**Background**

Photographers of products, scale models and artworks set swing, tilt, shift and focus by hand, and lose the setting when they change one of them. We are a small camera workshop and build to order, each camera for one customer, about 20 a year. We need a parallel kinematic camera positioner: a motorised view camera on a studio stand, which aims the camera and moves the lens against the sensor under computer control, about any pivot the user picks.

**Goals**

- Carry a lens of 0.5 kg and a digital back of up to 1 kg.
- Aim, each movement alone from mid position: pan ±15°, tilt 15° from level in any direction, shift ±20 mm along each axis.
- Focus over 75 mm with the lens centred, including infinity for a 120 mm lens. At infinity, each alone: rise, fall and side shift 30 mm, swing and tilt ±12°.
- Set focus in steps of 10 µm or finer. Run the 75 mm within 10 s.
- Hold the setting without power, and show no play when the load reverses.
- Notice a trapped finger and back off. A stop button must cut the motors' power.

**Constraints**

- Stand: 3/8-16 UNC screw, or four M6 screws on a 100 mm circle.
- Lens: size 0 shutter, 34.6 mm hole. Back: Hasselblad V magazine mount, sensor up to 54 x 40 mm. The customer adds the bellows, whose frames need fixing points.
- Supply: 24 V, 150 W. Use: dry indoor studio.
- No more than 1,000 mm above the stand when level with the lens centred, and 10 kg with lens and back.
- Electronics and cables must be reachable with the camera on its stand.
- Works cost: €9,000 without lens and back.
- We are a precision turning and milling shop. There is no money for moulds, dies or castings, and one fitter assembles each camera.

---

**Two jobs, one strut**

The brief asks for two sets of movements: the whole camera against the stand, and the lens against the sensor. One six-strut stage can only do one of them. For the lens I could stack slides and pivots on the head, but focus, two shifts, swing and tilt make five different axes with their own parts. A second six-strut stage lying on its side does all five with the strut I need anyway. So I build two stages alike and make one strut twelve times. At 20 cameras a year that turns small lots into 240 pieces, which is the best lever I have on the €9,000.

Cost also decides that I make the strut. Twelve bought precision actuators at an assumed €600 would take €7,200 of it.

Six separate joints on the small disc would need twelve outer joints in all, each stopping its screw from turning. I let the struts meet in pairs at three points instead. Two clevises share a pin, which stops both screws from spinning, and a camera needs six swivels. The motor ends sit evenly on a radius of 92 mm, so neighbours are 92 mm apart; the three swivels sit on 73 mm.

**A leg that passes through its motor**

A telescopic strut with 80 mm of stroke and a 45 mm motor in line is at least 125 mm long when closed. If the screw runs through a hollow rotor, the strut works from 80 to 160 mm, gimbal to clevis pin, and the spare screw sticks out behind. Level, that gives each stage 88 mm of travel along its axis.

The screw is M4x0.7, rolled, in stainless steel, and is the only reduction. A full step is 0.7/200 = 3.5 µm. With short struts the disc moves 80/65.5 times as far, 4.3 µm. A 2 mm lead would give 12 µm there. The lead angle is 3.6° and the friction angle at a coefficient of 0.08 is 5.3°, so the screw locks itself. A ball screw would need twelve brakes.

The core is 3.14 mm. At full length it buckles at π² × 193,000 × 4.78 / 163.5² = 340 N.

I estimate the worst lower strut at 53 N push and 30 N pull with full payload, so the controller refuses moves above 55 N and 32 N. With cold grease, 55 N takes 55 × 0.38 = 21 N mm, and the sprung nuts drag 22 N mm more. The motor gives 51 N mm at 860 rpm, which is 10 mm/s. An upper strut carries about 14 N and needs 27 of its 38 N mm.

The motor is a bought frameless stepper kit, since its rotor can be pressed straight onto the hollow shaft that holds the nuts. The air gap is 0.06 mm. Mandrel, spigot, bearing seats, bearing run-out and rotor seats add up to 0.008 + 0.010 + 0.011 + 0.012 + 0.009 = 0.05 mm at their limits. That is tight, so the stator is glued on a mandrel standing in both bearing seats, and the shaft's journals and rotor seat are ground in one holding.

**Where play could hide**

The load changes sign when the camera leans, so every joint is closed by preload:

- A second bronze nut is pushed from the first by a 41 N spring, above the 32 N pull limit.
- A threaded brass ring closes the two 6800 bearings against the fork.
- The gimbal is a brass block on four cone-point screws. Its first axis lies along the line between the two motors of a pair, so the pair swings as one plane and the screws are not twisted.
- Bronze cones sit in the clevis ears, and the ears themselves are the springs.
- The swivel turns between two cones in a bronze bush and is adjusted from the disc's outer face.

**Plate, bar and tube**

Without moulds or castings, nearly everything is turned or milled from stock. The large discs are 250 mm across in 8 mm precision-milled 6061 plate, the small ones 165 mm in 6 mm; their faces stay as bought. Six windows take 136 g out of each large disc. Two brackets hold the rear disc upright on the platform. The column is a 75 mm tube with 3 mm walls, and only its two doors are sheet metal.

The column holds two equal six-channel driver boards. One above the other, they would add about 156 mm and break the height limit. Back to back on a 6 mm spine they fit, each behind its own door.

Each motor has one flat cable of four pairs, clamped at the fork near the gimbal, where it moves least. The upper six climb through the base disc's opening, with their slack folded into the column. Screws stay open and run in PTFE grease; gaiters would cost stroke, and the studio is dry.

**Fingers and limits**

The upper motors are capped at 0.25 A. With run-in grease one such strut stalls at (48 − 41 × 0.33)/0.277 = 125 N. The lower ones are held to 135 N in moves; their full cap of 0.43 A gives 250 N and only backs a strut out of a stall. A magnet on each rotor and an angle sensor beside it show when it lags, and then all twelve struts stop and back off. The stop button cuts both motor rails and leaves the logic on.

**Building and servicing it**

The fitter builds foot, spine, column, head and base disc, and finishes the twelve motor units on the bench. Six units go under the base disc. The platform comes with its clevises on and lies on a spacer jig while the screws are turned in from behind by a socket in their tails. The upper stage follows in the same way; lens, back and boards come last, and then the cables are plugged into the boards. With a can off, both plugs of a motor lie open. With a door off, so does a board.

**Check against the brief**

- Payload: not shown yet. The motor's torque covers 55 N before joint friction, but my 53 N lies within 4% of that limit. The strut forces are estimates to be tested; they and the friction must first be worked out over the whole range.
- Aim: met about a pivot in the platform. Tilting 15° with the platform 105 mm above the base disc uses struts of about 98 to 132 mm; pan and shift use about 96 to 133 mm, inside 80 to 160 mm too. The ends cannot all be used together. Missed about a pivot on the optical axis, 144 mm above the platform's underside: 15° would shift the platform 37 mm, and the controller's limit of 25 mm stops it at 10°. For such tilts that limit must rise to 38 mm, once strut forces, gimbal angles and clearances are worked out there. Pivots further forward, as in the lens, need the same working.
- Focus: met, 88 mm. The lens flange stands 89 to 176 mm before the back's seat, which includes about 120 mm for infinity.
- Lens movements at infinity: met. A 30 mm shift swings a gimbal 38° of the 42° allowed; 12° of tilt uses struts of 94 to 121 mm. With the lens drawn right in, a 30 mm shift is out of reach.
- Step: met, 4.3 µm at worst with the disc level. Speed: met, 7 s plus ramps.
- Holding without power: met by the lead angle.
- Play: met by the sums at full load, and still to be tested. The clevis ears are weakest. At 55 N an ear with half the load pushes its cone out with 27.5 × tan(30° − 4.6°) = 13 N, but the ears don't share equally, and one that takes all 55 N pushes with 55 × tan 25.4° = 26 N. With a slot of 32 mm the ears would spring with only 14 N; to reach 27 N by screwing the cone in further than its 0.375 mm would take 0.375 × 27/14 = 0.72 mm, and the link leaves it 0.5 mm. So the slot is 25 mm long, and the shorter ears spring with 14 × (32/25)³ = 29 N. Two struts pushing together can load a swivel with 2 × 55 = 110 N. At 0.05 N m its cone would close it with 40 N, so it is tightened to 0.15 N m, for 120 N. Both add friction; a lower motor has 51 − 21 − 22 = 8 N mm left for it, and the test must show that this is enough.
- Trapped finger: to be tested. The 125 N is for one strut, and between two discs several can add up, so the protection rests on the lag sensing. Moves therefore run only while the user holds two buttons, one for each hand, and letting go stops the struts but leaves the motors power to back off; a series of shots then needs someone there, and nobody else may reach in during a move, as the buttons guard only the user's own hands. Whether the workshop can live with both rules must still be asked. The buttons sit 300 mm apart, too wide for one hand, on a box in the computer's lead, which comes with the camera and is fed by the computer's USB; it is still to be drawn. While both are down, the box sends a sign over the data line every 20 ms, and the driver boards stop the move when 50 ms pass without one; only backing off runs without it. Both buttons must come up before the next move can start. Stop button: met.
- Stand, lens and supply: met; the foot has the 3/8-16 thread and four 6.6 mm holes on 100 mm, the lens plate a 34.6 mm hole, and the two motor rails draw at most 2 × 2.5 A × 24 V = 120 W. The back adapter's gate of 58 x 44 mm clears the sensor. The back's mount must be checked against a real back before the first adapter is cut.
- Bellows: met, with three M3 threads each in the rear disc and the lens disc.
- Height: met, 915 mm with the head fully up and the lens drawn in, over the upper end balls.
- Mass: 8.4 kg estimated with a light lens and back, about 9.2 kg with the full payload; to be weighed. That is too near 10 kg to call met on an estimate, so the pieces' masses must be added up before release.
- Access: met for boards and plugs, by doors and cans; a can slides back along its screw once the strut is drawn in. The upper cables' folded slack lies above the hatches and has to be drawn out through one.
- Cost: not costed, so the €9,000 is unproven until every part and the fitter's hours are priced, before release. One strut made twelve times, no gearheads or brakes, and no moulds or dies serve it.

The bare screws are this layout's weak point, and not settled. With the strut at 80 mm, 5 N sideways on an end ball puts 5 × 170/80 × 117.5 = 1,250 N mm into the screw, about 410 MPa in its core, and it may stay bent. The camera must be carried by its column, and the tails need a guard against knocks. Neighbouring end balls also come within 2.8 mm when all struts are short and level, so the controller refuses tilted moves that close this below 2 mm.

**Open points**

The model that follows still lacks:

- the wider shift limit, which is software, but its forces, angles and clearances must be worked out before release, as they may still change parts.
- the guard round the screws' tails, whose clearance to the moving struts must be worked out before release.
- the box with the two buttons.

design.py (build123d, millimetres) builds the pieces and their assembly, and ends with product, the parts list, where each made piece names the folder of its shop programs. Its other words: bodies: what moves as one, the first standing still; joins: how the copies of a body hold; joints: a tree, each at 0 in the pose drawn; loops: pins that close a linkage; couples: gears, screws, belts and cables; cables: drawn only; order: each copy with the way it comes from, and how far; show: about six seconds of the product at work; stands: false if it is held, hung or bolted down; mounted: what a wall, door or bench holds; yearly: how many are made in a year; spec: the ratings, loads, sizes and flows of such a product; drives: what moves each axis; tools: tool points with their payload; tolerances: datums, sizes and fits that matter, by piece. Part 1 of 3:

FILE: design.py
"""A view camera on two stacked 6-3 hexapods with twelve through-screw stepper struts."""
import math
from types import SimpleNamespace

from build123d import *


# ---------------------------------------------------------------- fits and standard sizes
SLIP, REGISTER, RUN, PRESS = 0.04, 0.1, 0.03, 0.035  # off a small spigot and a large one; on a dowel's sliding hole and on a pressed bush
PIN_PRESS, ROTOR_PRESS, BOND = 0.02, 0.02, 0.1  # a dowel's seat is reamed so much under, the rotor's ground so much over; room for the stator's glue
LEAD_IN, EDGE = 0.3, 0.5
CLEAR = {2: 2.2, 2.5: 2.7, 3: 3.4, 4: 4.5, 5: 5.5, 6: 6.6}  # ISO 273
PITCH = {2: 0.4, 2.5: 0.45, 3: 0.5, 4: 0.7, 5: 0.8}  # ISO 261
KEY = {2: 1.5, 2.5: 2, 3: 2.5, 4: 3, 5: 4}  # ISO 4762 sockets
FLAT_KEY = {2.5: 1.5, 3: 2, 4: 2.5, 5: 3}  # ISO 7380 and ISO 10642 sockets
CAP_HEAD = {2: 3.8, 2.5: 4.5, 3: 5.5, 4: 7, 5: 8.5}
NUT_FLATS = {3: 5.5, 4: 7}  # ISO 4035
SINK = 2.24  # ISO 10642 head, in diameters

# ---------------------------------------------------------------- discs
LARGE_D, LARGE_T, OPENING_D = 250, 8, 68
SMALL_D, SMALL_T = 165, 6
PIVOT_R, STRUT_HOLE_D, JOINT_R = 92, 36, 73
PAIR_ANGLES, PAIR_SPREAD = (0, 120, 240), 30
WINDOW_IN, WINDOW_IN_R, WINDOW_OUT, WINDOW_OUT_R = 73, 10, 100, 13
HEAD_PCD, HEAD_SCREWS = 84, 4
LENS_BORE, LENS_PITCH = 52, 0.75  # M52x0.75, for the lens plate
REAR_BELLOWS_PCD, LENS_BELLOWS_PCD, BELLOWS_SCREWS = 78, 61, 3  # free M3 threads for the bellows' frames

# ---------------------------------------------------------------- gimbal at the motor
PIVOT_DROP = 6.5
ANCHOR_D, ANCHOR_T, ANCHOR_SUNK, ANCHOR_SCREW_R, ANCHOR_RECESS_D = 52, 5, 3, 22.5, 37
ANCHOR_TOP = PIVOT_DROP + ANCHOR_SUNK
ANCHOR_UNDER = ANCHOR_TOP - ANCHOR_T
LUG_W, LUG_DROP, LUG_TOP, LUG_OUT, LUG_FILLET, LUG_CHAMFER = 8, 4, 7, 17, 3.5, 1.5
BLOCK_L, BLOCK_W, BLOCK_T, BLOCK_R = 22, 14.5, 7, 2
BLOCK_SLOT_L, BLOCK_SLOT_W, GIMBAL_GAP = 13.5, 7, 0.1
LUG_X = BLOCK_L / 2 + GIMBAL_GAP
PIVOT_THREAD, PIVOT_L, PIVOT_SEAT_D, SEAT_PILOT_D = 4, 10, 3, 1.5  # ISO 4027 cone points in 90 degree seats
FORK_L, FORK_W, FORK_BASE, CHEEK_W = 37, 25, 5, 12
FORK_GAP = BLOCK_W + 2 * GIMBAL_GAP
FORK_PCD, FORK_SPIGOT, ROD_HOLE_D = 26, 1.5, 6

# ---------------------------------------------------------------- motor, measured back from its front face
MOTOR_D, MOTOR_L = 44, 45
BEARING_BORE, BEARING_D, BEARING_W, BEARING_INNER, BEARING_LAND = 10, 19, 5, 12.9, 16.1  # 6800
FRONT_WALL, REAR_BEARING_AT = 6, 26.5
JOURNAL_D = BEARING_BORE + 0.004  # the middle of k5
BEARING_RELIEF_D = BEARING_LAND + 0.1  # what bears on an outer ring clears its shield
SHAFT_AT = FORK_SPIGOT
STATOR_D, STATOR_AT, STACK_L, STATOR_YOKE_D, COIL_ROOM_D, COIL_OVER = 32, 8.8, 16, 28.8, 31, 2.3
STATOR_SEAT_D = STATOR_D + BOND
POLES, POLE_W, SHOE_W, SHOE_T = 8, 3, 6.6, 1
ROTOR_D, AIR_GAP, MAGNET_GAP = 20, 0.06, 2
COVER_BORE, COVER_PLAY, LID_T, BOARD_T = 41.5, 0.1, 2, 1.6
HOUSING_D = COVER_BORE - COVER_PLAY
STANDOFF_X, STANDOFF_FLATS, STANDOFF_L, STANDOFF_STUD, STANDOFF_THREAD_L = 14.5, 4.5, 5, 6, 3.8  # M2.5
SENSOR_AT = MOTOR_L - LID_T - STANDOFF_L - BOARD_T
SENSOR_D, SENSOR_W = 36, 23
SHIELD_AT, SHIELD_PCD, SHIELD_ANGLE, SHIELD_THREAD_L, STUD_THREAD_L = 27.5, 36.5, 56, 6, 5.2
SHIELD_L = SENSOR_AT - SHIELD_AT
SHIELD_SPIGOT, SHIELD_SPIGOT_BORE, CHIP_ROOM_D, CHIP_ROOM = 2, 29.5, 24, 1.5
RING_AT = REAR_BEARING_AT + BEARING_W
RING_L = SENSOR_AT - CHIP_ROOM - RING_AT
RING_D, RING_PITCH, RING_RELIEF_D, RING_NOSE_D, RING_NOSE = 20, 0.5, 20.4, 18.8, 1  # M20x0.5, which preloads the bearings
RING_BORE, RING_RECESS, RING_SLOT_W, RING_SLOT = 15.2, 0.4, 2, 0.7
WAY_L, WAY_W, WAY_FLOOR, NOTCH_FLOOR = 12, 6, 16.9, 13  # the cables' ways are open to the outside, so that leads go in with their plugs on
RIBBON_Y = 18
GRIP_L, GRIP_W, GRIP_H, GRIP_NOTCH_W, GRIP_NOTCH_H, GRIP_SCREWS = 18, 4.5, 4, 9, 1.9, 13  # the cable clamp on the fork squeezes the flat cable by a seventh
GRIP_Y, GRIP_THREAD_L = RIBBON_Y - GRIP_NOTCH_H / 2, 4.7
MAGNET_D, MAGNET_BORE, MAGNET_T, MAGNET_CLEAR, SENSOR_R = 14, 9, 3.5, 0.5, 9  # gives the angle sensor 95 mT radially and 47 mT tangentially
KEY_HOLE_D = 7.5  # in cover and sensor board: a forked key straddles the screw, and holds or turns the rotor by the shaft's slot
SHAFT_L, SHAFT_D, SHAFT_BORE, COLLAR_D, COLLAR_L = 34.5, 12, 7, 14, 1.3
SHAFT_LIP, SHAFT_LIP_D, SHAFT_DRILL_D, UNREAMED_L = 2.5, 4.5, 6.8, 0.5
MOUTH_D, MOUTH_L = 7.2, 5.5  # keeps the nut's press from swelling the front journal
NUT_L, NUT_HEAD_D, NUT_FLANGE, NUT_PLAY, NUT_TAIL_D, NUT_TAIL_L = 11, 9.6, 1, 0.06, 6.5, 1
DOG_W, DOG_L, DOG_SLOT, DOG_PLAY, DOG_GAP = 3, 2, 2.8, 0.1, 0.5  # the backlash nut's tongue in the shaft's slot
SPRING_D, SPRING_WIRE, SPRING_COILS, SPRING_L, SPRING_FREE = 6.6, 1, 7, 12, 17  # 41 N as fitted, against a pull of 32 N at most
BACKLASH_L = SHAFT_L - SHAFT_LIP - DOG_GAP - SPRING_L - NUT_L

# ---------------------------------------------------------------- screw, clevis and ball
ROD_D, PIN_TO_BALL = 4, 250
ROD_LEAD, ROD_FLANK = PITCH[ROD_D], 30  # a metric thread leaves the stiffest core, 3.14
ROD_END, ROD_SEAT, ROD_NOSE, ROD_TAIL = 3, 7, 8, 7  # a plain nose and an M3 tail, which both pass the nuts' core of 3.3
ROD_KEY, ROD_KEY_L = 1.5, 2  # hexagon socket in the tail
CLEVIS_L, CLEVIS_W, CLEVIS_H, CLEVIS_SLOT, CLEVIS_SLOT_L = 51, 13, 10, 8.5, 25  # the slot's length sets how hard the ears spring
CLEVIS_OFFSET = 1.2  # lets two equal clevises interleave on one pin
EYE_ANGLE, INNER_EYE, OUTER_EYE = 60, (4.8, 6), (6.2, 7.4)  # the ears' conical seats: bore and mouth
INNER_EAR, OUTER_EAR = CLEVIS_W / 2 - CLEVIS_OFFSET, CLEVIS_W / 2 + CLEVIS_OFFSET
CLEVIS_PIN_D, CLEVIS_PIN_L, CONE_FLATS, CONE_HEAD, CONE_PLAY = 3, 22, 8, 2, 0.1
BALL_D = 13
BALL_FLAT = 4.5
ROD_L = PIN_TO_BALL - BALL_FLAT - CLEVIS_L + ROD_SEAT
GIMBAL_LIMIT, CLEVIS_LIMIT, CROSS_LIMIT = 46, 100, 56  # degrees each way until screw, clevis or clevis pin meets a disc
STRUT_MIN, STRUT_MAX, STRUT_SPEED = 80, 160, 10  # gimbal centre to clevis pin, and mm/s; the ball meets the motor's cover 3.5 further out
HEAD_MOTOR, LENS_MOTOR = (0.43, 0.083, 0.051), (0.25, 0.048, 0.038)  # the cap in A a phase, its N m at a crawl, and the N m in a move at up to 860 rpm
SCREW_FRICTION, NUT_PRELOAD = 0.13, 41  # with PTFE grease NLGI 2, on screws and pivots: 0.13 cold sets the ratings, 0.08 run in sets the cap

# ---------------------------------------------------------------- swivel at the small disc
SWIVEL_DROP, LINK_L, LINK_W = 6, 9, 8
LINK_T, LINK_R, TAKE_UP_D, TAKE_UP = 5, 2, 5, 0.5  # the recess lets one clevis cone be screwed in further
CROSS_PIN_D, CROSS_PIN_L, CROSS_SEAT_D = 3, 6, 2.6  # ISO 4027 cone points in 90 degree seats
YOKE_D, YOKE_FLATS, YOKE_EAR_R, YOKE_ROOT, YOKE_CONE_D, YOKE_SHANK_D, YOKE_END = 16, 14.5, 3, 3, 9, 6, 11.5
YOKE_GAP = LINK_W + 2 * GIMBAL_GAP
YOKE_W = 11  # across the flange's second pair of flats, which let the clevises' outer ears swing past
BUSH_D, BUSH_BORE, BUSH_FLANGE_D, BUSH_FLANGE, BUSH_SEAT_D, BUSH_TOP_SEAT_D = 11, 6.2, 14, 1, 8.6, 7.6
SWIVEL_THREAD, STUD_RUN_OUT, SWIVEL_ENGAGED, JAM_SCREW_L = 4, 1.1, 3.5, 3

# ---------------------------------------------------------------- rear standard and optics
AXIS_H, REAR_FRONT = 138, -7  # the rear disc's centre and front face, from the platform's centre
REAR_BACK = REAR_FRONT - LARGE_T
BRACKET_Y, BRACKET_T, BRACKET_HEEL, BRACKET_TOE, TOE_H, HEEL_H = 21, 11, -36, -1, 12, 18
BRACKET_H, BRACKET_TOP, BRACKET_FILLET = 40, -27, 2
BRACKET_SCREWS_X, BRACKET_DOWEL_X, BRACKET_SCREW_Z, BRACKET_DOWEL_Z = (-29, -8), -19, 33, 22
DOWEL_D, DOWEL_L, DOWEL_IN = 4, 10, 5
ADAPTER_H, ADAPTER_W, ADAPTER_T, ADAPTER_R, ADAPTER_SPIGOT = 88, 104, 6, 12, 2
GATE_H, GATE_W, GATE_R = 44, 58, 5  # clear for a 54 x 40 sensor
ADAPTER_SCREWS, ADAPTER_SUNK = (56, 88), 0.2  # the heads lie under the back's seating face
BACK_H, BACK_W, BACK_L, BACK_R = 80, 91, 40, 6
SUPPORTS, HOOKS = (BACK_H / 2, 25, 4, 8), (-36, 14, 3, 6)  # Hasselblad V magazine mount: x, y, thickness and width of the lower supports and the upper hooks
CATCH_L, CATCH_GAP, CATCH_NOSE, CATCH_LEAD_IN = 7, 4.5, 1.5, 1
PLATE_D, PLATE_T, PLATE_RECESS_D = 70, 3, 46
PLATE_SPIGOT, PLATE_RELIEF_D, PLATE_RELIEF = 5.5, 50.8, 1.5
LENS_HOLE_D, LENS_THREAD = 34.6, 32.5  # size 0 shutter, M32.5x0.5
LENS_D, LENS_L, LENS_TAIL, LENS_GLASS_D = 38, 19, 14, 27
GLASS_FRONT, GLASS_REAR, GLASS_LAND, GLASS_CROWN = 14, -10, 1, 3

# ---------------------------------------------------------------- column
COLUMN_D = 75
COLUMN_BORE, COLUMN_SEAT_D, COLUMN_SEAT_L = 69, 70, 17
BASE_TOP = 440
FOOT_D, FOOT_T, FOOT_H, FOOT_FLOOR, FOOT_PCD, PLUG_L, PLUG_BORE = 120, 10, 52, 12, 100, 16, 56
STAND_THREAD, STAND_PITCH = 9.525, 25.4 / 16  # 3/8-16 UNC tripod socket
PORT_Z, PORT_FACE, PORT_SPOT_D = 31, 35, 24
FOOT_TURN = -45  # the ports look past the spine's edges
PORTS = {"stop": (0, 16, 1), "shutter": (90, 8, 1), "power": (180, 16, 1.5), "data": (270, 16, 1.5)}  # angle, thread, pitch
HEAD_D, HEAD_T, HEAD_SPIGOT = 96, 8, 3
COLUMN_L = BASE_TOP - LARGE_T - HEAD_T - FOOT_H
TUBE_SCREW_ANGLES = (45, 135, 225, 315)
SPINE_T, SPINE_W, SPINE_NECK, SPINE_H, SPINE_FILLET, SPINE_SCREW_Y = 6, 56, 36, 267, 6, 12
SPINE_FROM, SPINE_TO, SPINE_CLAMP_Z = 62, 222, (261, 254)
DRIVER_W, DRIVER_L, DRIVER_Z, SPACER_D, SPACER_L = 56, 156, 154, 6, 3
DRIVER_HOLES = ((3, 68), (-3, 42), (-23.5, -24), (23.5, -30), (-23.5, -67), (23.5, -73))  # staggered, so that the boards' screws pass each other
POWER_PLUG, STOP_PLUG, BUS_PLUG, SHUTTER_PLUG = (-12, -70), (-20, -52.6), (11, -72), (22, -61)  # on the driver board
RIBBON_PLUG, COIL_PLUG = (0, 8), (0, -8)  # on the sensor board
SOCKET_X, SOCKET_ROWS = 11, (68, 53, 38)  # motor sockets on the driver board
ENTRY_W, ENTRY_L, ENTRY_ROWS = 14, 52, (58, 73, 88)  # cable windows in the column, and the cables' depth under the base disc's top
HATCH_W, HATCH_L, HATCH_R, HATCH_Z = 58, 208, 6, 176  # an opening before each driver board
DOOR_L, DOOR_T, DOOR_WRAP, DOOR_R, DOOR_HOLE_D = 220, 2, 150, 3, 3.6
DOOR_SCREWS = [(way * 67, z) for z in (-94, 0, 94) for way in (-1, 1)]  # angle and height
STRAND_D, STRANDS = 2.2, 4  # a flat cable is four bonded pairs
RIBBON_W, RUBBER_T = STRANDS * STRAND_D, 1
SADDLE_L, SADDLE_W, SADDLE_H, SADDLE_NOTCH_W, SADDLE_NOTCH_H, SADDLE_SCREWS = 36, 10, 10, 18, 6, 27  # the notch squeezes three layers by a tenth
SADDLE_X = -50

# ---------------------------------------------------------------- pose: shift and turn of each small disc's inner face
HEAD_POSE = ((23.5, -8, 104), (0, -11.5, 0))
LENS_POSE = ((33, 28, 109.5), (-13, 7, 0))


def section(*points):
    """Half section of a turned piece from (radius, height) corners; a third figure chamfers that corner."""
    with BuildSketch(Plane.XZ, mode=Mode.PRIVATE) as half:
        with BuildLine():
            Polyline(*[p[:2] for p in points], close=True)
        make_face()
        for r, z, size in (p for p in points if len(p) == 3):
            chamfer(half.vertices().sort_by_distance((r, z, 0))[0], size)
    return half.sketch


def polar(r, angle, z=0):
    return Vector(r * math.cos(math.radians(angle)), r * math.sin(math.radians(angle)), z)


def radial(angle, r, z):
    """A place on a round wall, its z pointing outward."""
    return Rot(0, 0, angle) * Pos(r, 0, z) * Rot(0, 90, 0)


def tapped(size, depth, run_out=None):
    """A blind thread under the present locations, over a core hole that runs on to the drill's point."""
    core, drilled = (size - PITCH[size]) / 2, depth + (run_out or 3 * PITCH[size])
    with BuildPart(mode=Mode.PRIVATE) as hole:
        revolve(section((0, 0), (size / 2, 0), (size / 2, -depth), (core, -depth), (core, -drilled), (0, -drilled - core * 0.36)), Axis.Z)
    return hole.part


def countersunk(size, depth, sunk=0):
    CounterSinkHole(CLEAR[size] / 2, SINK * size / 2 + sunk, depth, 90)


def saddle(length, width, height, notch_w, notch_h, screws, size):
    """A cable clamp: it seats on z = 0, and its notch is lower than the cables."""
    with BuildPart(mode=Mode.PRIVATE) as clamp:
        with BuildSketch():
            RectangleRounded(length, width, width / 5)
            with GridLocations(screws, 0, 2, 1):
                Circle(CLEAR[size] / 2, mode=Mode.SUBTRACT)
        extrude(amount=height)
        Box(notch_w, width, 2 * notch_h, mode=Mode.SUBTRACT)
    return clamp.part


# ---------------------------------------------------------------- discs
SEATS = [Rot(0, 0, k) * Pos(polar(PIVOT_R, side * PAIR_SPREAD)) * Rot(0, 0, -90 * side) for k in PAIR_ANGLES for side in (-1, 1)]
ANCHOR_SCREW_AT = [seat * Pos(way * ANCHOR_SCREW_R, 0) for seat in SEATS for way in (-1, 1)]


def window():
    """One of the six tapering windows of a large disc."""
    lean = math.degrees(math.asin((WINDOW_OUT_R - WINDOW_IN_R) / (WINDOW_OUT - WINDOW_IN)))
    inner = [Vector(WINDOW_IN, 0) + polar(WINDOW_IN_R, way * (90 + lean)) for way in (1, -1)]
    outer = [Vector(WINDOW_OUT, 0) + polar(WINDOW_OUT_R, way * (90 + lean)) for way in (1, -1)]
    with BuildSketch(mode=Mode.PRIVATE) as shape:
        with BuildLine():
            ThreePointArc(inner[0], (WINDOW_IN - WINDOW_IN_R, 0), inner[1])
            Line(inner[1], outer[1])
            ThreePointArc(outer[1], (WINDOW_OUT + WINDOW_OUT_R, 0), outer[0])
            Line(outer[0], inner[0])
        make_face()
    return shape.sketch


def large_disc():
    """The blank of base disc and rear disc; z = 0 is the face toward the struts."""
    pane = window()
    with BuildPart(mode=Mode.PRIVATE) as disc:
        revolve(section((OPENING_D / 2, 0, EDGE), (LARGE_D / 2, 0, EDGE), (LARGE_D / 2, -LARGE_T, EDGE), (OPENING_D / 2, -LARGE_T, EDGE)), Axis.Z)
        with BuildSketch():
            with PolarLocations(0, len(SEATS)):
                add(pane)
            with Locations(*SEATS):
                Circle(STRUT_HOLE_D / 2)
        extrude(amount=-LARGE_T, mode=Mode.SUBTRACT)
        with BuildSketch(Plane.XY.offset(-LARGE_T)):  # seats of the anchors
            with Locations(*SEATS):
                Circle(ANCHOR_D / 2)
        extrude(amount=ANCHOR_SUNK, mode=Mode.SUBTRACT)
        with Locations(*ANCHOR_SCREW_AT):
            countersunk(3, LARGE_T)
    return disc.part


def make_base_disc():
    with BuildPart() as disc:
        add(large_disc())
        with PolarLocations(HEAD_PCD / 2, HEAD_SCREWS, 45):
            countersunk(5, LARGE_T)
    return disc.part


def make_rear_disc():
    """+x of this disc points down to the platform."""
    with BuildPart() as disc:
        add(large_disc())
        with GridLocations(*ADAPTER_SCREWS, 2, 2):
            Hole(4 / 2, LARGE_T)
        with PolarLocations(REAR_BELLOWS_PCD / 2, BELLOWS_SCREWS):
            Hole(3 / 2, LARGE_T)
        with Locations(*[(AXIS_H - BRACKET_SCREW_Z, way * BRACKET_Y) for way in (-1, 1)]):
            countersunk(5, LARGE_T)
        with Locations(*[(AXIS_H - BRACKET_DOWEL_Z, way * BRACKET_Y) for way in (-1, 1)]):
            Hole((DOWEL_D - PIN_PRESS) / 2, LARGE_T)
    return disc.part


def small_disc():
    """The blank of platform and lens disc; z = 0 is the face toward the struts."""
    with BuildPart(mode=Mode.PRIVATE) as disc:
        revolve(section((0, 0), (SMALL_D / 2, 0, EDGE), (SMALL_D / 2, SMALL_T, EDGE), (0, SMALL_T)), Axis.Z)
        with PolarLocations(JOINT_R, len(PAIR_ANGLES)), Locations(Rot(180, 0, 0)):
            CounterSinkHole(BUSH_D / 2, BUSH_D / 2 + LEAD_IN, SMALL_T, 90)
    return disc.part


def make_platform():
    with BuildPart() as disc:
        add(small_disc())
        with Locations(*[Pos(x, way * BRACKET_Y) * Rot(180, 0, 0) for x in BRACKET_SCREWS_X for way in (-1, 1)]):
            countersunk(5, SMALL_T)
        with Locations(*[(BRACKET_DOWEL_X, way * BRACKET_Y, SMALL_T) for way in (-1, 1)]):
            Hole((DOWEL_D - PIN_PRESS) / 2, SMALL_T)
        with Locations(*[(SADDLE_X, way * SADDLE_SCREWS / 2, SMALL_T) for way in (-1, 1)]):
            Hole(3 / 2, SMALL_T)
    return disc.part


def make_lens_disc():
    with BuildPart() as disc:
        add(small_disc())
        with Locations((0, 0, SMALL_T)):
            CounterSinkHole(LENS_BORE / 2, LENS_BORE / 2 + EDGE, SMALL_T, 90)
            with PolarLocations(LENS_BELLOWS_PCD / 2, BELLOWS_SCREWS):
                Hole(3 / 2, SMALL_T)
    return disc.part


BRACKET_OUTLINE = [(BRACKET_HEEL, 0), (BRACKET_TOE, 0), (BRACKET_TOE, TOE_H), (REAR_BACK, TOE_H, BRACKET_FILLET),
                   (REAR_BACK, BRACKET_H), (BRACKET_TOP, BRACKET_H), (BRACKET_HEEL, HEEL_H)]
BRACKET_THREAD_L, DOWEL_HOLE_L = 7.5, 6.5


def make_bracket():
    """Stands on the platform and carries the rear disc against its upright face."""
    thread = tapped(5, BRACKET_THREAD_L)
    with BuildPart() as bracket:
        with BuildSketch(Plane.XZ) as side:
            Polygon(*[p[:2] for p in BRACKET_OUTLINE], align=None)
            fillet(side.vertices().sort_by_distance((REAR_BACK, TOE_H, 0))[0], BRACKET_FILLET)
        extrude(amount=BRACKET_T / 2, both=True)
        with Locations(*[Pos(x, 0, 0) * Rot(180, 0, 0) for x in BRACKET_SCREWS_X], Pos(REAR_BACK, 0, BRACKET_SCREW_Z) * Rot(0, 90, 0)):
            add(thread, mode=Mode.SUBTRACT)
        with Locations(Pos(BRACKET_DOWEL_X, 0, 0) * Rot(180, 0, 0), Pos(REAR_BACK, 0, BRACKET_DOWEL_Z) * Rot(0, 90, 0)):
            CounterSinkHole((DOWEL_D + RUN) / 2, DOWEL_D / 2 + LEAD_IN, DOWEL_HOLE_L, 90)
    return bracket.part


# ---------------------------------------------------------------- gimbal
def anchor_opening():
    with BuildSketch(mode=Mode.PRIVATE) as opening:
        Circle(STRUT_HOLE_D / 2)
        with GridLocations(2 * LUG_X + STRUT_HOLE_D / 2, 0, 2, 1):
            Rectangle(STRUT_HOLE_D / 2, LUG_W, mode=Mode.SUBTRACT)
        fillet([v for v in opening.vertices() if abs(v.X) > LUG_X + 1 and abs(v.Y) > 1], LUG_FILLET)
    return opening.sketch


ANCHOR_OUTSIDE = [((ANCHOR_D - REGISTER) / 2, ANCHOR_UNDER), ((ANCHOR_D - REGISTER) / 2, ANCHOR_TOP, LEAD_IN)]


def make_gimbal_anchor():
    """A ring with two lugs, about the gimbal's centre"""
    opening = anchor_opening()
    with BuildPart() as anchor:
        revolve(section((0, ANCHOR_UNDER), *ANCHOR_OUTSIDE, (0, ANCHOR_TOP)), Axis.Z)
        extrude(opening, amount=ANCHOR_TOP, dir=(0, 0, 1), mode=Mode.SUBTRACT)
        with Locations((0, 0, ANCHOR_TOP)):
            Hole(ANCHOR_RECESS_D / 2, ANCHOR_TOP - LUG_TOP)
            with GridLocations(2 * ANCHOR_SCREW_R, 0, 2, 1):
                Hole(3 / 2, ANCHOR_T)
        with BuildSketch(Plane.XY.offset(ANCHOR_UNDER)):
            with GridLocations(LUG_X + LUG_OUT, 0, 2, 1):
                Rectangle(LUG_OUT - LUG_X, LUG_W)
        extrude(amount=-ANCHOR_UNDER - LUG_DROP)
        chamfer(anchor.edges().filter_by(Axis.X).group_by(Axis.Z)[0], LUG_CHAMFER)
        Cylinder(PIVOT_THREAD / 2, ANCHOR_D, rotation=(0, 90, 0), mode=Mode.SUBTRACT)
    return anchor.part


BLOCK_SEATS = [radial(a, (BLOCK_W if a % 180 else BLOCK_L) / 2, 0) for a in (0, 180, 90, 270)]


def make_gimbal_block():
    """The bored cross of the gimbal, with a conical seat in each side"""
    with BuildPart() as block:
        with BuildSketch():
            RectangleRounded(BLOCK_L, BLOCK_W, BLOCK_R)
        extrude(amount=BLOCK_T / 2, both=True)
        chamfer(block.faces().filter_by(Axis.Z).edges(), LEAD_IN)
        with BuildSketch():
            SlotOverall(BLOCK_SLOT_L, BLOCK_SLOT_W)
        extrude(amount=BLOCK_T / 2, both=True, mode=Mode.SUBTRACT)
        with Locations(*BLOCK_SEATS):
            CounterSinkHole(SEAT_PILOT_D / 2, PIVOT_SEAT_D / 2, BLOCK_W / 2, 90)
    return block.part


GRIP_SEAT = Pos(0, -GRIP_Y, FORK_BASE / 2) * Rot(90, 0, 0)


def fork_base():
    """It runs out on one side to the flat cable, as the anvil of its clamp"""
    with BuildSketch(mode=Mode.PRIVATE) as plan:
        with Locations((0, FORK_W / 2)):
            Rectangle(FORK_W, FORK_W / 2 + GRIP_Y, align=(Align.CENTER, Align.MAX))
    return plan.sketch


def make_motor_fork():
    """Stands on the motor's front face; its spigot bears on the front bearing's outer ring, and takes the strut's pull."""
    base, thread = fork_base(), tapped(2, GRIP_THREAD_L)
    with BuildPart() as fork:
        extrude(base, amount=FORK_BASE)
        with BuildSketch(Plane.XZ):
            with Locations((0, FORK_L)):
                Circle(CHEEK_W / 2)
            Rectangle(CHEEK_W, FORK_L, align=(Align.CENTER, Align.MIN))
        extrude(amount=FORK_W / 2, both=True)
        with Locations((0, 0, FORK_BASE)):
            Box(FORK_W, FORK_GAP, 2 * FORK_L, align=(Align.CENTER, Align.CENTER, Align.MIN), mode=Mode.SUBTRACT)
            Hole(ROD_HOLE_D / 2, FORK_BASE)
            with PolarLocations(FORK_PCD / 2, 4, 45):
                Hole(CLEAR[2.5] / 2, FORK_BASE)
        revolve(section((BEARING_RELIEF_D / 2, 0), ((BEARING_D - SLIP) / 2, 0), ((BEARING_D - SLIP) / 2, -FORK_SPIGOT, LEAD_IN), (BEARING_RELIEF_D / 2, -FORK_SPIGOT)), Axis.Z)
        with Locations((0, 0, FORK_L)):
            Cylinder(PIVOT_THREAD / 2, FORK_W, rotation=(90, 0, 0), mode=Mode.SUBTRACT)
        with Locations(GRIP_SEAT), GridLocations(GRIP_SCREWS, 0, 2, 1):
            add(thread, mode=Mode.SUBTRACT)
    return fork.part


def make_cable_clamp():
    """Grips a flat cable on the fork where it leaves the motor, so that no tug reaches the plug"""
    return saddle(GRIP_L, GRIP_W, GRIP_H, GRIP_NOTCH_W, GRIP_NOTCH_H, GRIP_SCREWS, 2)


# ---------------------------------------------------------------- motor
def cable_notch(floor):
    with BuildSketch(mode=Mode.PRIVATE) as notch:
        with Locations((0, floor)):
            RectangleRounded(WAY_L, MOTOR_D / 2, WAY_W / 2, align=(Align.CENTER, Align.MIN))
    return notch.sketch


SHIELD_SCREW_AT = [polar(SHIELD_PCD / 2, half + way * SHIELD_ANGLE) for half in (0, 180) for way in (-1, 1)]
STANDOFF_AT = [Vector(way * STANDOFF_X, 0) for way in (-1, 1)]
HOUSING_OUTSIDE = [(HOUSING_D / 2, 0, LEAD_IN), (HOUSING_D / 2, SHIELD_AT, LEAD_IN)]
HOUSING_INSIDE = [(STATOR_SEAT_D / 2, SHIELD_AT, LEAD_IN), (STATOR_SEAT_D / 2, STATOR_AT), (COIL_ROOM_D / 2, STATOR_AT), (COIL_ROOM_D / 2, FRONT_WALL),
                  (BEARING_D / 2, FRONT_WALL, LEAD_IN), (BEARING_D / 2, 0, LEAD_IN)]


def make_motor_housing():
    """Holds stator and front bearing; the flat cable lies in a channel in its side, under the cover."""
    thread, channel = tapped(2, SHIELD_THREAD_L), cable_notch(WAY_FLOOR)
    with BuildPart() as housing:
        revolve(section(*HOUSING_OUTSIDE, *HOUSING_INSIDE), Axis.Z)
        extrude(channel, amount=SHIELD_AT, mode=Mode.SUBTRACT)
        with Locations((0, 0, FRONT_WALL)), PolarLocations(FORK_PCD / 2, 4, 45):
            Hole(2.5 / 2, FRONT_WALL)
        with Locations((0, 0, SHIELD_AT)), Locations(*SHIELD_SCREW_AT):
            add(thread, mode=Mode.SUBTRACT)
    return housing.part


SHIELD_SEAT_L, SHIELD_FLOOR = RING_AT - SHIELD_AT, SHIELD_L - CHIP_ROOM
SHIELD_OUTSIDE = [(STATOR_SEAT_D / 2, -SHIELD_SPIGOT, LEAD_IN), (STATOR_SEAT_D / 2, 0), (HOUSING_D / 2 - COVER_PLAY, 0), (HOUSING_D / 2 - COVER_PLAY, SHIELD_L, EDGE)]
SHIELD_INSIDE = [(CHIP_ROOM_D / 2, SHIELD_L), (CHIP_ROOM_D / 2, SHIELD_FLOOR), (RING_D / 2, SHIELD_FLOOR), (RING_D / 2, SHIELD_SEAT_L + RING_NOSE),
                 (RING_RELIEF_D / 2, SHIELD_SEAT_L + RING_NOSE), (RING_RELIEF_D / 2, SHIELD_SEAT_L), (BEARING_D / 2, SHIELD_SEAT_L), (BEARING_D / 2, 0, LEAD_IN),
                 (SHIELD_SPIGOT_BORE / 2, 0), (SHIELD_SPIGOT_BORE / 2, -SHIELD_SPIGOT)]


def make_end_shield():
    """Carries the rear bearing and its preload ring, and on its back the sensor board. Its spigot is H6/js6 in the housing. It fits either way round"""
    notch, thread = cable_notch(NOTCH_FLOOR), tapped(2.5, STUD_THREAD_L)
    with BuildPart() as shield:
        revolve(section(*SHIELD_OUTSIDE, *SHIELD_INSIDE), Axis.Z)
        with BuildSketch(), PolarLocations(0, 2):
            add(notch)
        extrude(amount=SHIELD_L, both=True, mode=Mode.SUBTRACT)
        with Locations((0, 0, SHIELD_L)):
            with Locations(*SHIELD_SCREW_AT):
                Hole(CLEAR[2] / 2, SHIELD_L)
            with Locations(*STANDOFF_AT):
                add(thread, mode=Mode.SUBTRACT)
    return shield.part


RING_OUTSIDE = [(RING_NOSE_D / 2, 0), (RING_NOSE_D / 2, RING_NOSE), (RING_D / 2, RING_NOSE, LEAD_IN), (RING_D / 2, RING_L)]
RING_INSIDE = [(RING_BORE / 2, RING_L), (RING_BORE / 2, RING_RECESS), (BEARING_RELIEF_D / 2, RING_RECESS), (BEARING_RELIEF_D / 2, 0)]


def make_preload_ring():
    """Bears on the rear bearing's outer ring and takes the strut's push. Tightened to 0.15 N m, it closes both bearings against the fork
    with 50 N, so that the rotor stands solid both ways; 20 K change that by 7 N"""
    with BuildPart() as preload:
        revolve(section(*RING_OUTSIDE, *RING_INSIDE), Axis.Z)
        with Locations((0, 0, RING_L)):
            Box(2 * RING_D, RING_SLOT_W, 2 * RING_SLOT, mode=Mode.SUBTRACT)
    return preload.part


COVER_OUTSIDE = [(MOTOR_D / 2, 0, LEAD_IN), (MOTOR_D / 2, MOTOR_L, EDGE)]
COVER_INSIDE = [(KEY_HOLE_D / 2, MOTOR_L), (KEY_HOLE_D / 2, MOTOR_L - LID_T), (COVER_BORE / 2, MOTOR_L - LID_T), (COVER_BORE / 2, 0, LEAD_IN)]


def make_motor_cover():
    """The plain can. It slides over the finished motor; with it off, both plugs and the whole flat cable lie open."""
    with BuildPart() as cover:
        revolve(section(*COVER_OUTSIDE, *COVER_INSIDE), Axis.Z)
        with Locations((0, 0, MOTOR_L)), Locations(*STANDOFF_AT):
            countersunk(2.5, LID_T)
    return cover.part


COLLAR_AT, REAR_SHOULDER, MAGNET_AT = STATOR_AT - SHAFT_AT, REAR_BEARING_AT - SHAFT_AT, RING_AT + MAGNET_CLEAR - SHAFT_AT
ROTOR_SEAT_D = SHAFT_D + ROTOR_PRESS
SHAFT_OUTSIDE = [(JOURNAL_D / 2, 0, LEAD_IN), (JOURNAL_D / 2, BEARING_W), (SHAFT_D / 2, BEARING_W), (SHAFT_D / 2, COLLAR_AT - COLLAR_L),
                 (COLLAR_D / 2, COLLAR_AT - COLLAR_L), (COLLAR_D / 2, COLLAR_AT), (ROTOR_SEAT_D / 2, COLLAR_AT), (ROTOR_SEAT_D / 2, REAR_SHOULDER, LEAD_IN),
                 (JOURNAL_D / 2, REAR_SHOULDER), (JOURNAL_D / 2, MAGNET_AT, LEAD_IN), ((MAGNET_BORE - SLIP) / 2, MAGNET_AT), ((MAGNET_BORE - SLIP) / 2, SHAFT_L, LEAD_IN)]
SHAFT_FLOOR = SHAFT_L - SHAFT_LIP
SHAFT_INSIDE = [(SHAFT_LIP_D / 2, SHAFT_L), (SHAFT_LIP_D / 2, SHAFT_FLOOR), (SHAFT_DRILL_D / 2, SHAFT_FLOOR), (SHAFT_DRILL_D / 2, SHAFT_FLOOR - UNREAMED_L),
                (SHAFT_BORE / 2, SHAFT_FLOOR - UNREAMED_L), (SHAFT_BORE / 2, MOUTH_L), (MOUTH_D / 2, MOUTH_L), (MOUTH_D / 2, 0, LEAD_IN)]


def make_rotor_shaft():
    """Hollow; it shuts in the spring and both nuts. Its slot drives the backlash nut, and behind the nut's tongue takes the forked key"""
    with BuildPart() as shaft:
        revolve(section(*SHAFT_OUTSIDE, *SHAFT_INSIDE), Axis.Z)
        with Locations((0, 0, SHAFT_L)):
            Box(SHAFT_D, DOG_W, 2 * DOG_SLOT, mode=Mode.SUBTRACT)
    return shaft.part


NUT_OUTSIDE = [(NUT_HEAD_D / 2, -NUT_FLANGE), (NUT_HEAD_D / 2, 0), ((SHAFT_BORE + PRESS) / 2, 0), ((SHAFT_BORE + PRESS) / 2, NUT_L, LEAD_IN)]
BACKLASH_OUTSIDE = [((SHAFT_BORE - NUT_PLAY) / 2, 0), ((SHAFT_BORE - NUT_PLAY) / 2, BACKLASH_L - NUT_TAIL_L), (NUT_TAIL_D / 2, BACKLASH_L - NUT_TAIL_L), (NUT_TAIL_D / 2, BACKLASH_L + DOG_L, LEAD_IN)]
NUT_INSIDE = [(ROD_D / 2, NUT_L), (ROD_D / 2, -NUT_FLANGE)]
BACKLASH_INSIDE = [(ROD_D / 2, BACKLASH_L + DOG_L), (ROD_D / 2, 0)]


def make_drive_nut():
    """Tapped M4 and pressed into the rotor shaft; its flange takes the strut's thrust"""
    with BuildPart() as nut:
        revolve(section(*NUT_OUTSIDE, *NUT_INSIDE), Axis.Z)
    return nut.part


def make_backlash_nut():
    """Slides in the shaft. The spring between the nuts draws the screw onto the flank that the camera's weight loads too"""
    with BuildPart() as nut:
        revolve(section(*BACKLASH_OUTSIDE, *BACKLASH_INSIDE), Axis.Z)
        with Locations((0, 0, BACKLASH_L + DOG_L)), GridLocations(0, DOG_W - DOG_PLAY + SHAFT_BORE, 1, 2):
            Box(SHAFT_BORE, SHAFT_BORE, 2 * DOG_L, mode=Mode.SUBTRACT)
    return nut.part


def ring(outside, inside, length):
    with BuildPart(mode=Mode.PRIVATE) as tube:
        with BuildSketch():
            Circle(outside / 2)
            Circle(inside / 2, mode=Mode.SUBTRACT)
        extrude(amount=length)
    return tube.part


def make_nut_spring():
    return ring(SPRING_D, SPRING_D - 2 * SPRING_WIRE, SPRING_L)


def make_encoder_magnet():
    return ring(MAGNET_D, MAGNET_BORE, MAGNET_T)


def make_sensor_board():
    """The rotor's angle sensor underneath, two sockets on top"""
    with BuildPart() as board:
        with BuildSketch():
            Circle(SENSOR_D / 2)
            Rectangle(SENSOR_D, SENSOR_W, mode=Mode.INTERSECT)
            Circle(KEY_HOLE_D / 2, mode=Mode.SUBTRACT)
            with Locations(*STANDOFF_AT):
                Circle(CLEAR[2.5] / 2, mode=Mode.SUBTRACT)
        extrude(amount=BOARD_T)
    return board.part


def make_standoff():
    """Clamps the sensor board, and takes a screw of the cover"""
    with BuildPart() as standoff:
        with BuildSketch():
            RegularPolygon(STANDOFF_FLATS / 2, 6, major_radius=False)
        extrude(amount=STANDOFF_L)
        revolve(section((0, -STANDOFF_STUD), (2.5 / 2, -STANDOFF_STUD, LEAD_IN), (2.5 / 2, 0), (0, 0)), Axis.Z)
        with Locations((0, 0, STANDOFF_L)):
            Hole(2.5 / 2, STANDOFF_THREAD_L)
    return standoff.part


STATOR_BORE_R = ROTOR_D / 2 + AIR_GAP


def make_stator():
    """Lamination stack with eight poles; their teeth are left plain"""
    with BuildPart() as stator:
        with BuildSketch():
            Circle(STATOR_D / 2)
            Circle(STATOR_YOKE_D / 2, mode=Mode.SUBTRACT)
            with PolarLocations(0, POLES):
                Rectangle(STATOR_YOKE_D / 2 + 0.5, POLE_W, align=(Align.MIN, Align.CENTER))
                Rectangle(STATOR_BORE_R + SHOE_T, SHOE_W, align=(Align.MIN, Align.CENTER))
            Circle(STATOR_BORE_R, mode=Mode.SUBTRACT)
        extrude(amount=STACK_L)
    return stator.part


def make_stator_winding():
    """Eight coils and the ring that connects them"""
    coil_from, coil_l, coil_w = STATOR_BORE_R + SHOE_T, 2.4, 7.6
    with BuildPart() as winding:
        with BuildSketch(Plane.YZ.offset(coil_from), mode=Mode.PRIVATE) as turn:
            with Locations((0, STACK_L / 2)):
                RectangleRounded(coil_w, STACK_L + 2 * COIL_OVER, 2)
                Rectangle(POLE_W, STACK_L, mode=Mode.SUBTRACT)
        coil = extrude(turn.sketch, amount=coil_l, mode=Mode.PRIVATE)
        with PolarLocations(0, POLES):
            add(coil)
        top = STACK_L + COIL_OVER
        revolve(section((coil_from + 1, top - 1.2), (coil_from + 2, top - 1.2), (coil_from + 2, top - 0.2), (coil_from + 1, top - 0.2)), Axis.Z)
    return winding.part


def make_rotor():
    """Two pole cups with the magnet between them; their fifty teeth are left plain"""
    cup = (STACK_L - MAGNET_GAP) / 2
    with BuildPart() as rotor:
        revolve(section((SHAFT_D / 2, 0), (ROTOR_D / 2, 0), (ROTOR_D / 2, cup), (ROTOR_D / 2 - 1, cup), (ROTOR_D / 2 - 1, cup + MAGNET_GAP),
                        (ROTOR_D / 2, cup + MAGNET_GAP), (ROTOR_D / 2, STACK_L), (SHAFT_D / 2, STACK_L)), Axis.Z)
    return rotor.part


def make_bearing_inner_ring():
    return ring(BEARING_INNER, BEARING_BORE, BEARING_W)


def make_bearing_outer_ring():
    """With the balls and shields as one body"""
    bore, land, out, step = BEARING_INNER / 2 + 0.05, BEARING_LAND / 2, BEARING_D / 2, 0.3
    with BuildPart() as outer:
        revolve(section((bore, step), (land, step), (land, 0), (out, 0), (out, BEARING_W), (land, BEARING_W), (land, BEARING_W - step), (bore, BEARING_W - step)), Axis.Z)
    return outer.part


# ---------------------------------------------------------------- screw, clevis and ball
def make_lead_screw():
    """Rolled M4 from shoulder to shoulder, with a plain nose and an M3 tail; z = 0 is the shoulder in the clevis."""
    with BuildPart() as screw:
        revolve(section((0, ROD_NOSE), (ROD_END / 2, ROD_NOSE, LEAD_IN), (ROD_END / 2, 0), (ROD_D / 2, 0, LEAD_IN), (ROD_D / 2, -ROD_L), (ROD_END / 2, -ROD_L),
                        (ROD_END / 2, -ROD_L - ROD_TAIL, LEAD_IN), (0, -ROD_L - ROD_TAIL)), Axis.Z)
        with BuildSketch(Plane.XY.offset(-ROD_L - ROD_TAIL)):
            RegularPolygon(ROD_KEY / 2, 6, major_radius=False)
        extrude(amount=ROD_KEY_L, mode=Mode.SUBTRACT)
    return screw.part


NOSE_SEAT_D, CLEVIS_THREAD_L, CLEVIS_RUN_OUT = ROD_END + 0.05, ROD_SEAT + 1.1, 1.1  # the screw's nose stands on the floor of its seat
SET_SCREW_Z = ROD_SEAT + ROD_NOSE - CLEVIS_L - 3  # on the plain nose


def make_clevis():
    """About its pin, which lies along y. Each ear has a conical seat in its outer face, and is the spring that keeps it shut."""
    thread = tapped(ROD_D, CLEVIS_THREAD_L, CLEVIS_RUN_OUT)
    with BuildPart() as clevis:
        with BuildSketch(Plane.XZ.offset(CLEVIS_OFFSET)):
            Rectangle(CLEVIS_H, CLEVIS_L, align=(Align.CENTER, Align.MAX))
            Circle(CLEVIS_H / 2)
        extrude(amount=CLEVIS_W / 2, both=True)
        with BuildSketch(Plane.YZ):
            with Locations((-CLEVIS_OFFSET, 0)):
                SlotOverall(2 * CLEVIS_SLOT_L, CLEVIS_SLOT, rotation=90)
        extrude(amount=CLEVIS_H, both=True, mode=Mode.SUBTRACT)
        for (bore, mouth), ear, turn in ((INNER_EYE, INNER_EAR, -90), (OUTER_EYE, OUTER_EAR, 90)):
            with Locations(Rot(turn, 0, 0) * Pos(0, 0, ear)):
                CounterSinkHole(bore / 2, mouth / 2, CLEVIS_W / 2, EYE_ANGLE)
        with Locations(Pos(0, 0, -CLEVIS_L) * Rot(180, 0, 0)):
            add(thread, mode=Mode.SUBTRACT)
            Hole(NOSE_SEAT_D / 2, ROD_SEAT + ROD_NOSE)
        with Locations((0, 0, SET_SCREW_Z)):
            Cylinder(3 / 2, CLEVIS_W, rotation=(90, 0, 0), align=(Align.CENTER, Align.CENTER, Align.MIN), mode=Mode.SUBTRACT)
    return clevis.part


def on_cone(d, eye, ear):
    """Radius and height at which the cone of an ear's seat has this diameter."""
    return d / 2, ear + (d - eye[1]) / 2 / math.tan(math.radians(EYE_ANGLE / 2))


CONE_OUTSIDE = [((INNER_EYE[0] - CONE_PLAY) / 2, LINK_T / 2), on_cone(INNER_EYE[0] - CONE_PLAY, INNER_EYE, INNER_EAR), on_cone(OUTER_EYE[0] - CONE_PLAY, INNER_EYE, INNER_EAR),
                on_cone(OUTER_EYE[0] - CONE_PLAY, OUTER_EYE, OUTER_EAR), on_cone(OUTER_EYE[1] + 2 * CONE_PLAY, OUTER_EYE, OUTER_EAR)]
CONE_NECK = CONE_OUTSIDE[-1][1]
CONE_END = CONE_NECK + CONE_HEAD


def make_clevis_cone():
    """Two cones, for one ear of each clevis; z = 0 is the link's middle. The pin's head clamps one copy to the link. The other is drawn as it
    first touches; it is screwed in three quarters of a turn further, which springs each clevis shut with 29 N, and locked"""
    with BuildPart() as cone:
        revolve(section((0, LINK_T / 2), *CONE_OUTSIDE, (0, CONE_NECK)), Axis.Z)
        with BuildSketch(Plane.XY.offset(CONE_NECK)):
            RegularPolygon(CONE_FLATS / 2, 6, major_radius=False)
        extrude(amount=CONE_HEAD)
        with Locations((0, 0, CONE_END)):
            Hole(CLEVIS_PIN_D / 2, CONE_END)
    return cone.part


BALL_RUN_OUT = 0.8  # of the tap past the screw, and of the drill past the tap
BALL_THREAD_L = ROD_TAIL + BALL_RUN_OUT


def make_end_ball():
    """Tip guard, run-out stop, and the stop on which a strut is homed."""
    thread = tapped(ROD_END, BALL_THREAD_L, BALL_RUN_OUT)
    with BuildPart() as ball:
        Sphere(BALL_D / 2)
        split(bisect_by=Plane.XY.offset(BALL_FLAT), keep=Keep.BOTTOM)
        with Locations((0, 0, BALL_FLAT)):
            add(thread, mode=Mode.SUBTRACT)
    return ball.part


# ---------------------------------------------------------------- swivel
LINK_SEATS = [radial(a, LINK_W / 2, 0) for a in (0, 180)]


def make_swivel_link():
    """It swings on two conical seats along x at the origin; the clevis pin is screwed in along y below them."""
    with BuildPart() as link:
        with BuildSketch(Plane.XZ):
            with Locations((0, -LINK_L)):
                Circle(LINK_W / 2)
                Rectangle(LINK_W, LINK_L + LINK_T / 2, align=(Align.CENTER, Align.MIN))
        extrude(amount=LINK_T / 2, both=True)
        fillet(link.edges().filter_by(Axis.X).group_by(Axis.Z)[-1], LINK_R)
        with Locations(Pos(0, LINK_T / 2, -LINK_L) * Rot(-90, 0, 0)):
            CounterBoreHole(CLEVIS_PIN_D / 2, TAKE_UP_D / 2, TAKE_UP, LINK_T)
        with Locations(*LINK_SEATS):
            CounterSinkHole(SEAT_PILOT_D / 2, CROSS_SEAT_D / 2, LINK_W, 90)
    return link.part


YOKE_SHOULDER = SWIVEL_DROP - BUSH_FLANGE - (YOKE_CONE_D - BUSH_SEAT_D) / 2
STUD_ROOT = YOKE_SHOULDER + (YOKE_CONE_D - YOKE_SHANK_D) / 2
YOKE_OUTSIDE = [(YOKE_D / 2, -YOKE_EAR_R), (YOKE_D / 2, YOKE_SHOULDER), (YOKE_CONE_D / 2, YOKE_SHOULDER), (YOKE_SHANK_D / 2, STUD_ROOT),
                (SWIVEL_THREAD / 2, STUD_ROOT), (SWIVEL_THREAD / 2, YOKE_END, EDGE)]


def make_swivel_yoke():
    """Two ears for the link, a cone that turns in the bush, and an M4 stud for the opposite cone"""
    with BuildPart() as yoke:
        revolve(section((0, -YOKE_EAR_R), *YOKE_OUTSIDE, (0, YOKE_END)), Axis.Z)
        with BuildSketch(Plane.YZ):
            with Locations((0, YOKE_ROOT)):
                Rectangle(YOKE_D, YOKE_D, align=(Align.CENTER, Align.MAX))
            Rectangle(2 * YOKE_EAR_R, YOKE_ROOT, align=(Align.CENTER, Align.MIN), mode=Mode.SUBTRACT)
            Circle(YOKE_EAR_R, mode=Mode.SUBTRACT)
            Circle(CROSS_PIN_D / 2)
        extrude(amount=YOKE_D, both=True, mode=Mode.SUBTRACT)
        Box(YOKE_GAP, YOKE_D, 2 * YOKE_ROOT, mode=Mode.SUBTRACT)
        Box(YOKE_FLATS, YOKE_W, 2 * YOKE_END, mode=Mode.INTERSECT)
    return yoke.part

SWIVEL_CONE_NECK = SWIVEL_DROP + SMALL_T + (CONE_FLATS - BUSH_TOP_SEAT_D) / 2
SWIVEL_CONE_FROM, SWIVEL_CONE_END = YOKE_END - SWIVEL_ENGAGED, YOKE_END + JAM_SCREW_L
SWIVEL_CONE_OUTSIDE = [(YOKE_SHANK_D / 2, SWIVEL_CONE_FROM, LEAD_IN), (YOKE_SHANK_D / 2, SWIVEL_CONE_NECK - (CONE_FLATS - YOKE_SHANK_D) / 2), (CONE_FLATS / 2, SWIVEL_CONE_NECK)]


def make_swivel_cone():
    """A nut on the yoke's stud, about the yoke's origin. Its hexagon stands on the disc's outer face with the jam screw in its middle, so that
    the swivel's play is taken up and locked in place."""
    with BuildPart() as cone:
        revolve(section((0, SWIVEL_CONE_FROM), *SWIVEL_CONE_OUTSIDE, (0, SWIVEL_CONE_NECK)), Axis.Z)
        with BuildSketch(Plane.XY.offset(SWIVEL_CONE_NECK)):
            RegularPolygon(CONE_FLATS / 2, 6, major_radius=False)
        extrude(amount=SWIVEL_CONE_END - SWIVEL_CONE_NECK)
        with Locations((0, 0, SWIVEL_CONE_END)):
            Hole(SWIVEL_THREAD / 2, SWIVEL_CONE_END - SWIVEL_CONE_FROM)
    return cone.part


BUSH_OUTSIDE = [(BUSH_FLANGE_D / 2, -BUSH_FLANGE), (BUSH_FLANGE_D / 2, 0), ((BUSH_D + PRESS) / 2, 0), ((BUSH_D + PRESS) / 2, SMALL_T, LEAD_IN)]
BUSH_INSIDE = [(BUSH_BORE / 2, SMALL_T, (BUSH_TOP_SEAT_D - BUSH_BORE) / 2), (BUSH_BORE / 2, -BUSH_FLANGE, (BUSH_SEAT_D - BUSH_BORE) / 2)]


def make_swivel_bush():
    """Pressed into a small disc, with a conical seat at each end"""
    with BuildPart() as bush:
        revolve(section(*BUSH_OUTSIDE, *BUSH_INSIDE), Axis.Z)
    return bush.part


# ---------------------------------------------------------------- optics
PLATE_OUTSIDE = [(LENS_BORE / 2, -PLATE_SPIGOT, EDGE), (LENS_BORE / 2, -PLATE_RELIEF), (PLATE_RELIEF_D / 2, -PLATE_RELIEF), (PLATE_RELIEF_D / 2, 0),
                 (PLATE_D / 2, 0), (PLATE_D / 2, PLATE_T, EDGE)]
PLATE_INSIDE = [(LENS_HOLE_D / 2, PLATE_T), (LENS_HOLE_D / 2, 0), (PLATE_RECESS_D / 2, 0), (PLATE_RECESS_D / 2, -PLATE_SPIGOT)]


def make_lens_plate():
    """Screwed into the lens disc by hand, with its lens and shutter on."""
    with BuildPart() as plate:
        revolve(section(*PLATE_OUTSIDE, *PLATE_INSIDE), Axis.Z)
    return plate.part


def make_lens_barrel():
    """z = 0 bears on the lens plate."""
    r, glass, lip, neck = LENS_D / 2, LENS_GLASS_D / 2, LENS_GLASS_D / 2 - GLASS_LAND, LENS_THREAD / 2
    with BuildPart() as barrel:
        revolve(section((lip, -LENS_TAIL), (neck - 1, -LENS_TAIL, EDGE), (neck - 1, -8), (neck, -8), (neck, 0), (r + 1, 0), (r + 1, 7, EDGE), (r - 1, 7), (r - 1, 9),
                        (r, 9), (r, LENS_L, EDGE), (r - 1.5, LENS_L), (r - 1.5, LENS_L - 2), (lip, GLASS_FRONT + 1),
                        (lip, GLASS_FRONT), (glass, GLASS_FRONT), (glass, GLASS_REAR), (lip, GLASS_REAR)), Axis.Z)
    return barrel.part


def make_lens_glass():
    """The lens's groups as one body of glass"""
    glass, lip = LENS_GLASS_D / 2, LENS_GLASS_D / 2 - GLASS_LAND
    with BuildPart() as cell:
        with BuildSketch(Plane.XZ):
            with BuildLine():
                TangentArc((0, GLASS_FRONT + GLASS_CROWN), (lip, GLASS_FRONT), tangent=(1, 0))
                Polyline((lip, GLASS_FRONT), (glass, GLASS_FRONT), (glass, GLASS_REAR), (lip, GLASS_REAR))
                TangentArc((0, GLASS_REAR - GLASS_CROWN), (lip, GLASS_REAR), tangent=(1, 0))
                Line((0, GLASS_REAR - GLASS_CROWN), (0, GLASS_FRONT + GLASS_CROWN))
            make_face()
        revolve(axis=Axis.Z)
    return cell.part


def make_lens_ring():
    """Retaining ring; its collar centres the lens in the plate"""
    bore, collar = LENS_THREAD / 2, (LENS_HOLE_D - 0.1) / 2
    with BuildPart() as nut:
        revolve(section((bore, 1.5), (collar, 1.5), (collar, 0), (bore + 4, 0), (bore + 4, -3, EDGE), (bore, -3)), Axis.Z)
    return nut.part


def make_back_adapter():
    """z = 0 bears on the back of the rear disc, +x points down. The back is set on the two supports and swung onto the two hooks"""
    with BuildPart() as adapter:
        with BuildSketch():
            RectangleRounded(ADAPTER_H, ADAPTER_W, ADAPTER_R)
        extrude(amount=-ADAPTER_T)
        with BuildSketch():
            Circle((OPENING_D - REGISTER) / 2)
        extrude(amount=ADAPTER_SPIGOT)
        with BuildSketch(Plane.XY.offset(ADAPTER_SPIGOT)):
            RectangleRounded(GATE_H, GATE_W, GATE_R)
        extrude(amount=-ADAPTER_SPIGOT - ADAPTER_T, mode=Mode.SUBTRACT)
        with Locations(Pos(0, 0, -ADAPTER_T) * Rot(180, 0, 0)), GridLocations(*ADAPTER_SCREWS, 2, 2):
            countersunk(4, ADAPTER_T, ADAPTER_SUNK)
        for x, y, thick, wide in (SUPPORTS, HOOKS):
            with BuildSketch(*[Plane.XZ.offset(way * y) for way in (-1, 1)]):
                with Locations((x, -ADAPTER_T)):
                    Polygon((0, 0), (0, -CATCH_GAP), (-CATCH_NOSE, -CATCH_GAP), (-CATCH_NOSE, CATCH_LEAD_IN - CATCH_L), (CATCH_LEAD_IN - CATCH_NOSE, -CATCH_L),
                            (thick, -CATCH_L), (thick, 0), align=None)
            extrude(amount=wide / 2, both=True)
    return adapter.part


FILTER_H, FILTER_W, FILTER_T = 41, 55, 1
CATCH_ROOM, CATCH_PLAY, LATCH_L, LATCH_T, LATCH_BAR, LATCH_BUTTON, LATCH_TRAVEL = 0.5, 0.1, 44, 3, 2, 10, 7
TO_REAR = (Align.MIN, Align.CENTER, Align.MAX)


def make_digital_back():
    """With the recesses and slots of a Hasselblad V magazine, and a groove for its latch"""
    with BuildPart() as back:
        with BuildSketch():
            RectangleRounded(BACK_H, BACK_W, BACK_R)
        extrude(amount=-BACK_L)
        chamfer(back.edges().group_by(Axis.Z)[0], 2)
        chamfer(back.edges().group_by(Axis.Z)[-1], CATCH_LEAD_IN)
        Box(FILTER_H, FILTER_W, 2 * FILTER_T, mode=Mode.SUBTRACT)
        with Locations((-6, 0, -BACK_L)):
            Box(44, 60, 1, mode=Mode.SUBTRACT)
        with Locations((26, 0, -BACK_L)), GridLocations(0, 15, 1, 4):
            Cylinder(3.5, 2)
        for (x, y, thick, wide), front in ((SUPPORTS, CATCH_GAP), (HOOKS, 0)):
            with Locations((x - CATCH_NOSE - CATCH_ROOM, 0, -front)), GridLocations(0, 2 * y, 1, 2):
                Box(CATCH_NOSE + thick + 2 * CATCH_ROOM, wide + 2 * CATCH_PLAY, CATCH_L + CATCH_ROOM - front, align=TO_REAR, mode=Mode.SUBTRACT)
        with Locations((-BACK_H / 2, LATCH_TRAVEL / 2, LATCH_T - CATCH_GAP)):
            Box(BACK_H / 2 + HOOKS[0], LATCH_L + LATCH_TRAVEL, LATCH_T, align=TO_REAR, mode=Mode.SUBTRACT)
    return back.part


def make_back_latch():
    """The back's own slider, shut: its two tongues lie before the hooks' noses. Its guide and its spring stay undrawn"""
    x, y, _, wide = HOOKS
    with BuildPart() as latch:
        with Locations((-BACK_H / 2, 0, LATCH_T - CATCH_GAP)):
            Box(LATCH_BAR, LATCH_L, LATCH_T, align=TO_REAR)
            with GridLocations(0, 2 * y, 1, 2):
                Box(BACK_H / 2 + x, wide, LATCH_T, align=TO_REAR)
            with Locations((-LATCH_BAR, 0)):
                Box(LATCH_BAR, LATCH_BUTTON, LATCH_T, align=TO_REAR)
    return latch.part


def make_sensor_filter():
    with BuildPart() as glass:
        Box(FILTER_H, FILTER_W, FILTER_T, align=(Align.CENTER, Align.CENTER, Align.MAX))
    return glass.part


# ---------------------------------------------------------------- column
PLUG_R = (COLUMN_SEAT_D - REGISTER) / 2
